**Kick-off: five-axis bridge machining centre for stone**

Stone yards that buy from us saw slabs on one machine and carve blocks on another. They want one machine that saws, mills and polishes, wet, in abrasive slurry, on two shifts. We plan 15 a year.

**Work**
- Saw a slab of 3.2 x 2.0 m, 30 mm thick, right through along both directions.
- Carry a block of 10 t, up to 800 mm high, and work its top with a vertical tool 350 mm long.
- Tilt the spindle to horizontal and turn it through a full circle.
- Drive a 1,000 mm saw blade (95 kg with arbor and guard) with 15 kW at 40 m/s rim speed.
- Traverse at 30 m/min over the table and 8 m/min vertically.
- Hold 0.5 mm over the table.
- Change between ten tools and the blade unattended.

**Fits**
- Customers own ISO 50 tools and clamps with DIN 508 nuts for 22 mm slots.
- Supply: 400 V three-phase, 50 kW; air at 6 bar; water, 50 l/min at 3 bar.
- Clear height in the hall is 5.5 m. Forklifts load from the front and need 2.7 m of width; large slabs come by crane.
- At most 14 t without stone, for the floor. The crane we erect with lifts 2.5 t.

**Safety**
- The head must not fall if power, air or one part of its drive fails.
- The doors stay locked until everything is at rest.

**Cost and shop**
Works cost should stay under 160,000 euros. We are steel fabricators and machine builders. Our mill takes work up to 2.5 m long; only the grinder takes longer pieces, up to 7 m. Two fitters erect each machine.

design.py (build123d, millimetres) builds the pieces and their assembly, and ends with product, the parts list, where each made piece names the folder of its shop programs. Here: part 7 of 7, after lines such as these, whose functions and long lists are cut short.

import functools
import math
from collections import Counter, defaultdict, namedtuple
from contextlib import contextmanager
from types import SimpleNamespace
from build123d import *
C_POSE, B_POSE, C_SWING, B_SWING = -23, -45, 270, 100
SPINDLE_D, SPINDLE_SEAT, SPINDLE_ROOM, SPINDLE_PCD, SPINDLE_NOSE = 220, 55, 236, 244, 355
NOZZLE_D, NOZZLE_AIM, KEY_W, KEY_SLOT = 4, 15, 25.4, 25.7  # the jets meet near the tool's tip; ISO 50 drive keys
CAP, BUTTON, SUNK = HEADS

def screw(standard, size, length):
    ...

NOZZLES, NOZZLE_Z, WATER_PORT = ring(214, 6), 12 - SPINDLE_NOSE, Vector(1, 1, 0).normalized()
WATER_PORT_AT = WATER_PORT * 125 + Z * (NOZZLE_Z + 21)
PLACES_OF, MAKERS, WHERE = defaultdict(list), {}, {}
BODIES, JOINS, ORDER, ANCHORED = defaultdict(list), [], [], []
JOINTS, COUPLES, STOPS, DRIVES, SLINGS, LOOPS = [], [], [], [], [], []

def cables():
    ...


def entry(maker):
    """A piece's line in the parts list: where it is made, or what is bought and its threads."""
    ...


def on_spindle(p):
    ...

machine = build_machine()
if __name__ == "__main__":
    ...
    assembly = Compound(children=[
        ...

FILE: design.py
        *[at * screw(CAP, 10, 120)() for at in PLACES_OF["Cap screw M10x120"]],  # Cap screw M10x120
        *[at * screw(CAP, 10, 130)() for at in PLACES_OF["Cap screw M10x130"]],  # Cap screw M10x130
        *[at * screw(CAP, 12, 35)() for at in PLACES_OF["Cap screw M12x35"]],  # Cap screw M12x35
        *[at * screw(CAP, 12, 40)() for at in PLACES_OF["Cap screw M12x40"]],  # Cap screw M12x40
        *[at * screw(CAP, 12, 90)() for at in PLACES_OF["Cap screw M12x90"]],  # Cap screw M12x90
        *[at * screw(CAP, 12, 130)() for at in PLACES_OF["Cap screw M12x130"]],  # Cap screw M12x130
        *[at * screw(CAP, 16, 45)() for at in PLACES_OF["Cap screw M16x45"]],  # Cap screw M16x45
        *[at * screw(SUNK, 8, 45)() for at in PLACES_OF["Sunk screw M8x45"]],  # Sunk screw M8x45
    ])

    product = {
        "name": "Five-axis bridge machining centre for stone",
        "yearly": 15,
        "pieces": {name: entry(maker) for name, maker in MAKERS.items()},
        "bodies": dict(BODIES),
        "joins": JOINS,
        "joints": JOINTS,
        "stops": STOPS,
        "couples": COUPLES,
        "loops": LOOPS,
        "slings": SLINGS,
        "drives": DRIVES,
        "tools": [{"on": "Spindle shaft-1", "at": on_spindle((0, 0, -SPINDLE_NOSE)), "payload_kg": 95}],  # the blade with its arbor and guard
        # All rails come from the cabinet, which stands apart, to the connector box on the right shoulder (400 V three-phase, 50 kW, 100 A).
        # 400 V from six servo drivers, each behind its breaker, 9 A rated and 20 A peak: one 4 x 2.5 cable each to both Y servos and
        #   to X, Z, C and B. It also holds the absolute encoder's pair and, for Z, the 24 V 1.5 A pair from the driver's brake output,
        #   which releases both the motor's brake and the balance cylinder's rod lock. Either holds the ram alone, and the lock needs no belt.
        #   When the ram's position sensor and the Z servo's encoder differ by 5 mm, the safety controller takes that 24 V away.
        # 400 V from the spindle inverter, 45 A: 4 x 10 to the spindle's plug; its encoder, thermistor and tool clamp switch share the 8 mm cable.
        # 24 V 4 A and four PLC outputs: the 10 mm cable to the valve board. Its MOSFETs drive the valves of the C brake, the B brake and the
        #   drawbar (0.2 A each) and the grease pump (1.25 A) behind a 4 A fuse; it feeds the cross laser, the X and Z limit switches and the
        #   pressure switch, and the ram's position sensor, whose signals go back in the same cable.
        # 24 V 2 A to the PLC's inputs: the Y limit switches of each truck, the bridge's temperature probe, the blade sensor and the blade gauge.
        # 24 V 5 A and the bus: the console cable to the panel computer, which reads the buttons, knobs and keyboard. Two pairs in it belong to
        #   the stop button, two in the door cable to the guard lock; either, or a limit switch, starts a category 1 stop. The safety
        #   controller has the drivers brake all axes at peak torque (X and Y in 45 mm) and the inverter brake the spindle (the blade in 2 s),
        #   into the braking resistor. It then takes the torque off, drops the three brakes and the rod lock, and shuts the rack's air off.
        #   If the mains fail, the drivers brake on the axes' own energy and then short the motors' windings.
        #   The guard lock is released only when the spindle's standstill monitor and all encoders report rest.
        # Earth: a 16 mm2 lead to a lug on each shoulder; the earth core of each motor's cable bonds the link that carries it.
        # Air at 6 bar: a 16 mm main to the balance regulator, with a branch to the valve island; two hoses to the rack's cylinder.
        #   The island sends sealing air to the spindle's labyrinth all the time, and the drawbar's air also blows the taper clean.
        #   Water, 50 l/min at 3 bar: nozzle ring, the blade guard's two jets through the stop pin, and two taps. Coolant: to the spindle and back.
        #   The valves for the rack and the water stand in the cabinet.
        "cables": list(cables()),
        "order": ORDER,
        "stands": False,
        "mounted": ANCHORED,  # anchored to the foundation
        "carries": [{"on": machine.slats[3:9], "newtons": 100000}],  # a block of ten tonnes
        "spec": {
            "grams": 12000000,
            "volts": 400,
            "watts": 50000,
            "flows": [{"of": "water", "bar": 3, "in": on_spindle(WATER_PORT_AT + WATER_PORT * 20), "out": on_spindle((*NOZZLES[0], NOZZLE_Z - 4)), "bore": NOZZLE_D}],
        },
        "show": [
            {"move": {"x": -900, "y": 500, "c": -C_POSE, "b": -B_POSE}, "seconds": 1.2},
            {"move": {"z": -600, "spindle": 1440}, "seconds": 1},
            {"move": {"x": 1200, "spindle": 4320}, "seconds": 1.5, "steady": True},
            {"move": {"y": 1400, "z": -800, "c": 160, "b": 110, "spindle": 7200}, "seconds": 1.5},
            {"move": {"x": 0, "y": 0, "z": 0, "c": 0, "b": 0, "spindle": 8640}, "seconds": 1.5},
        ],
    }
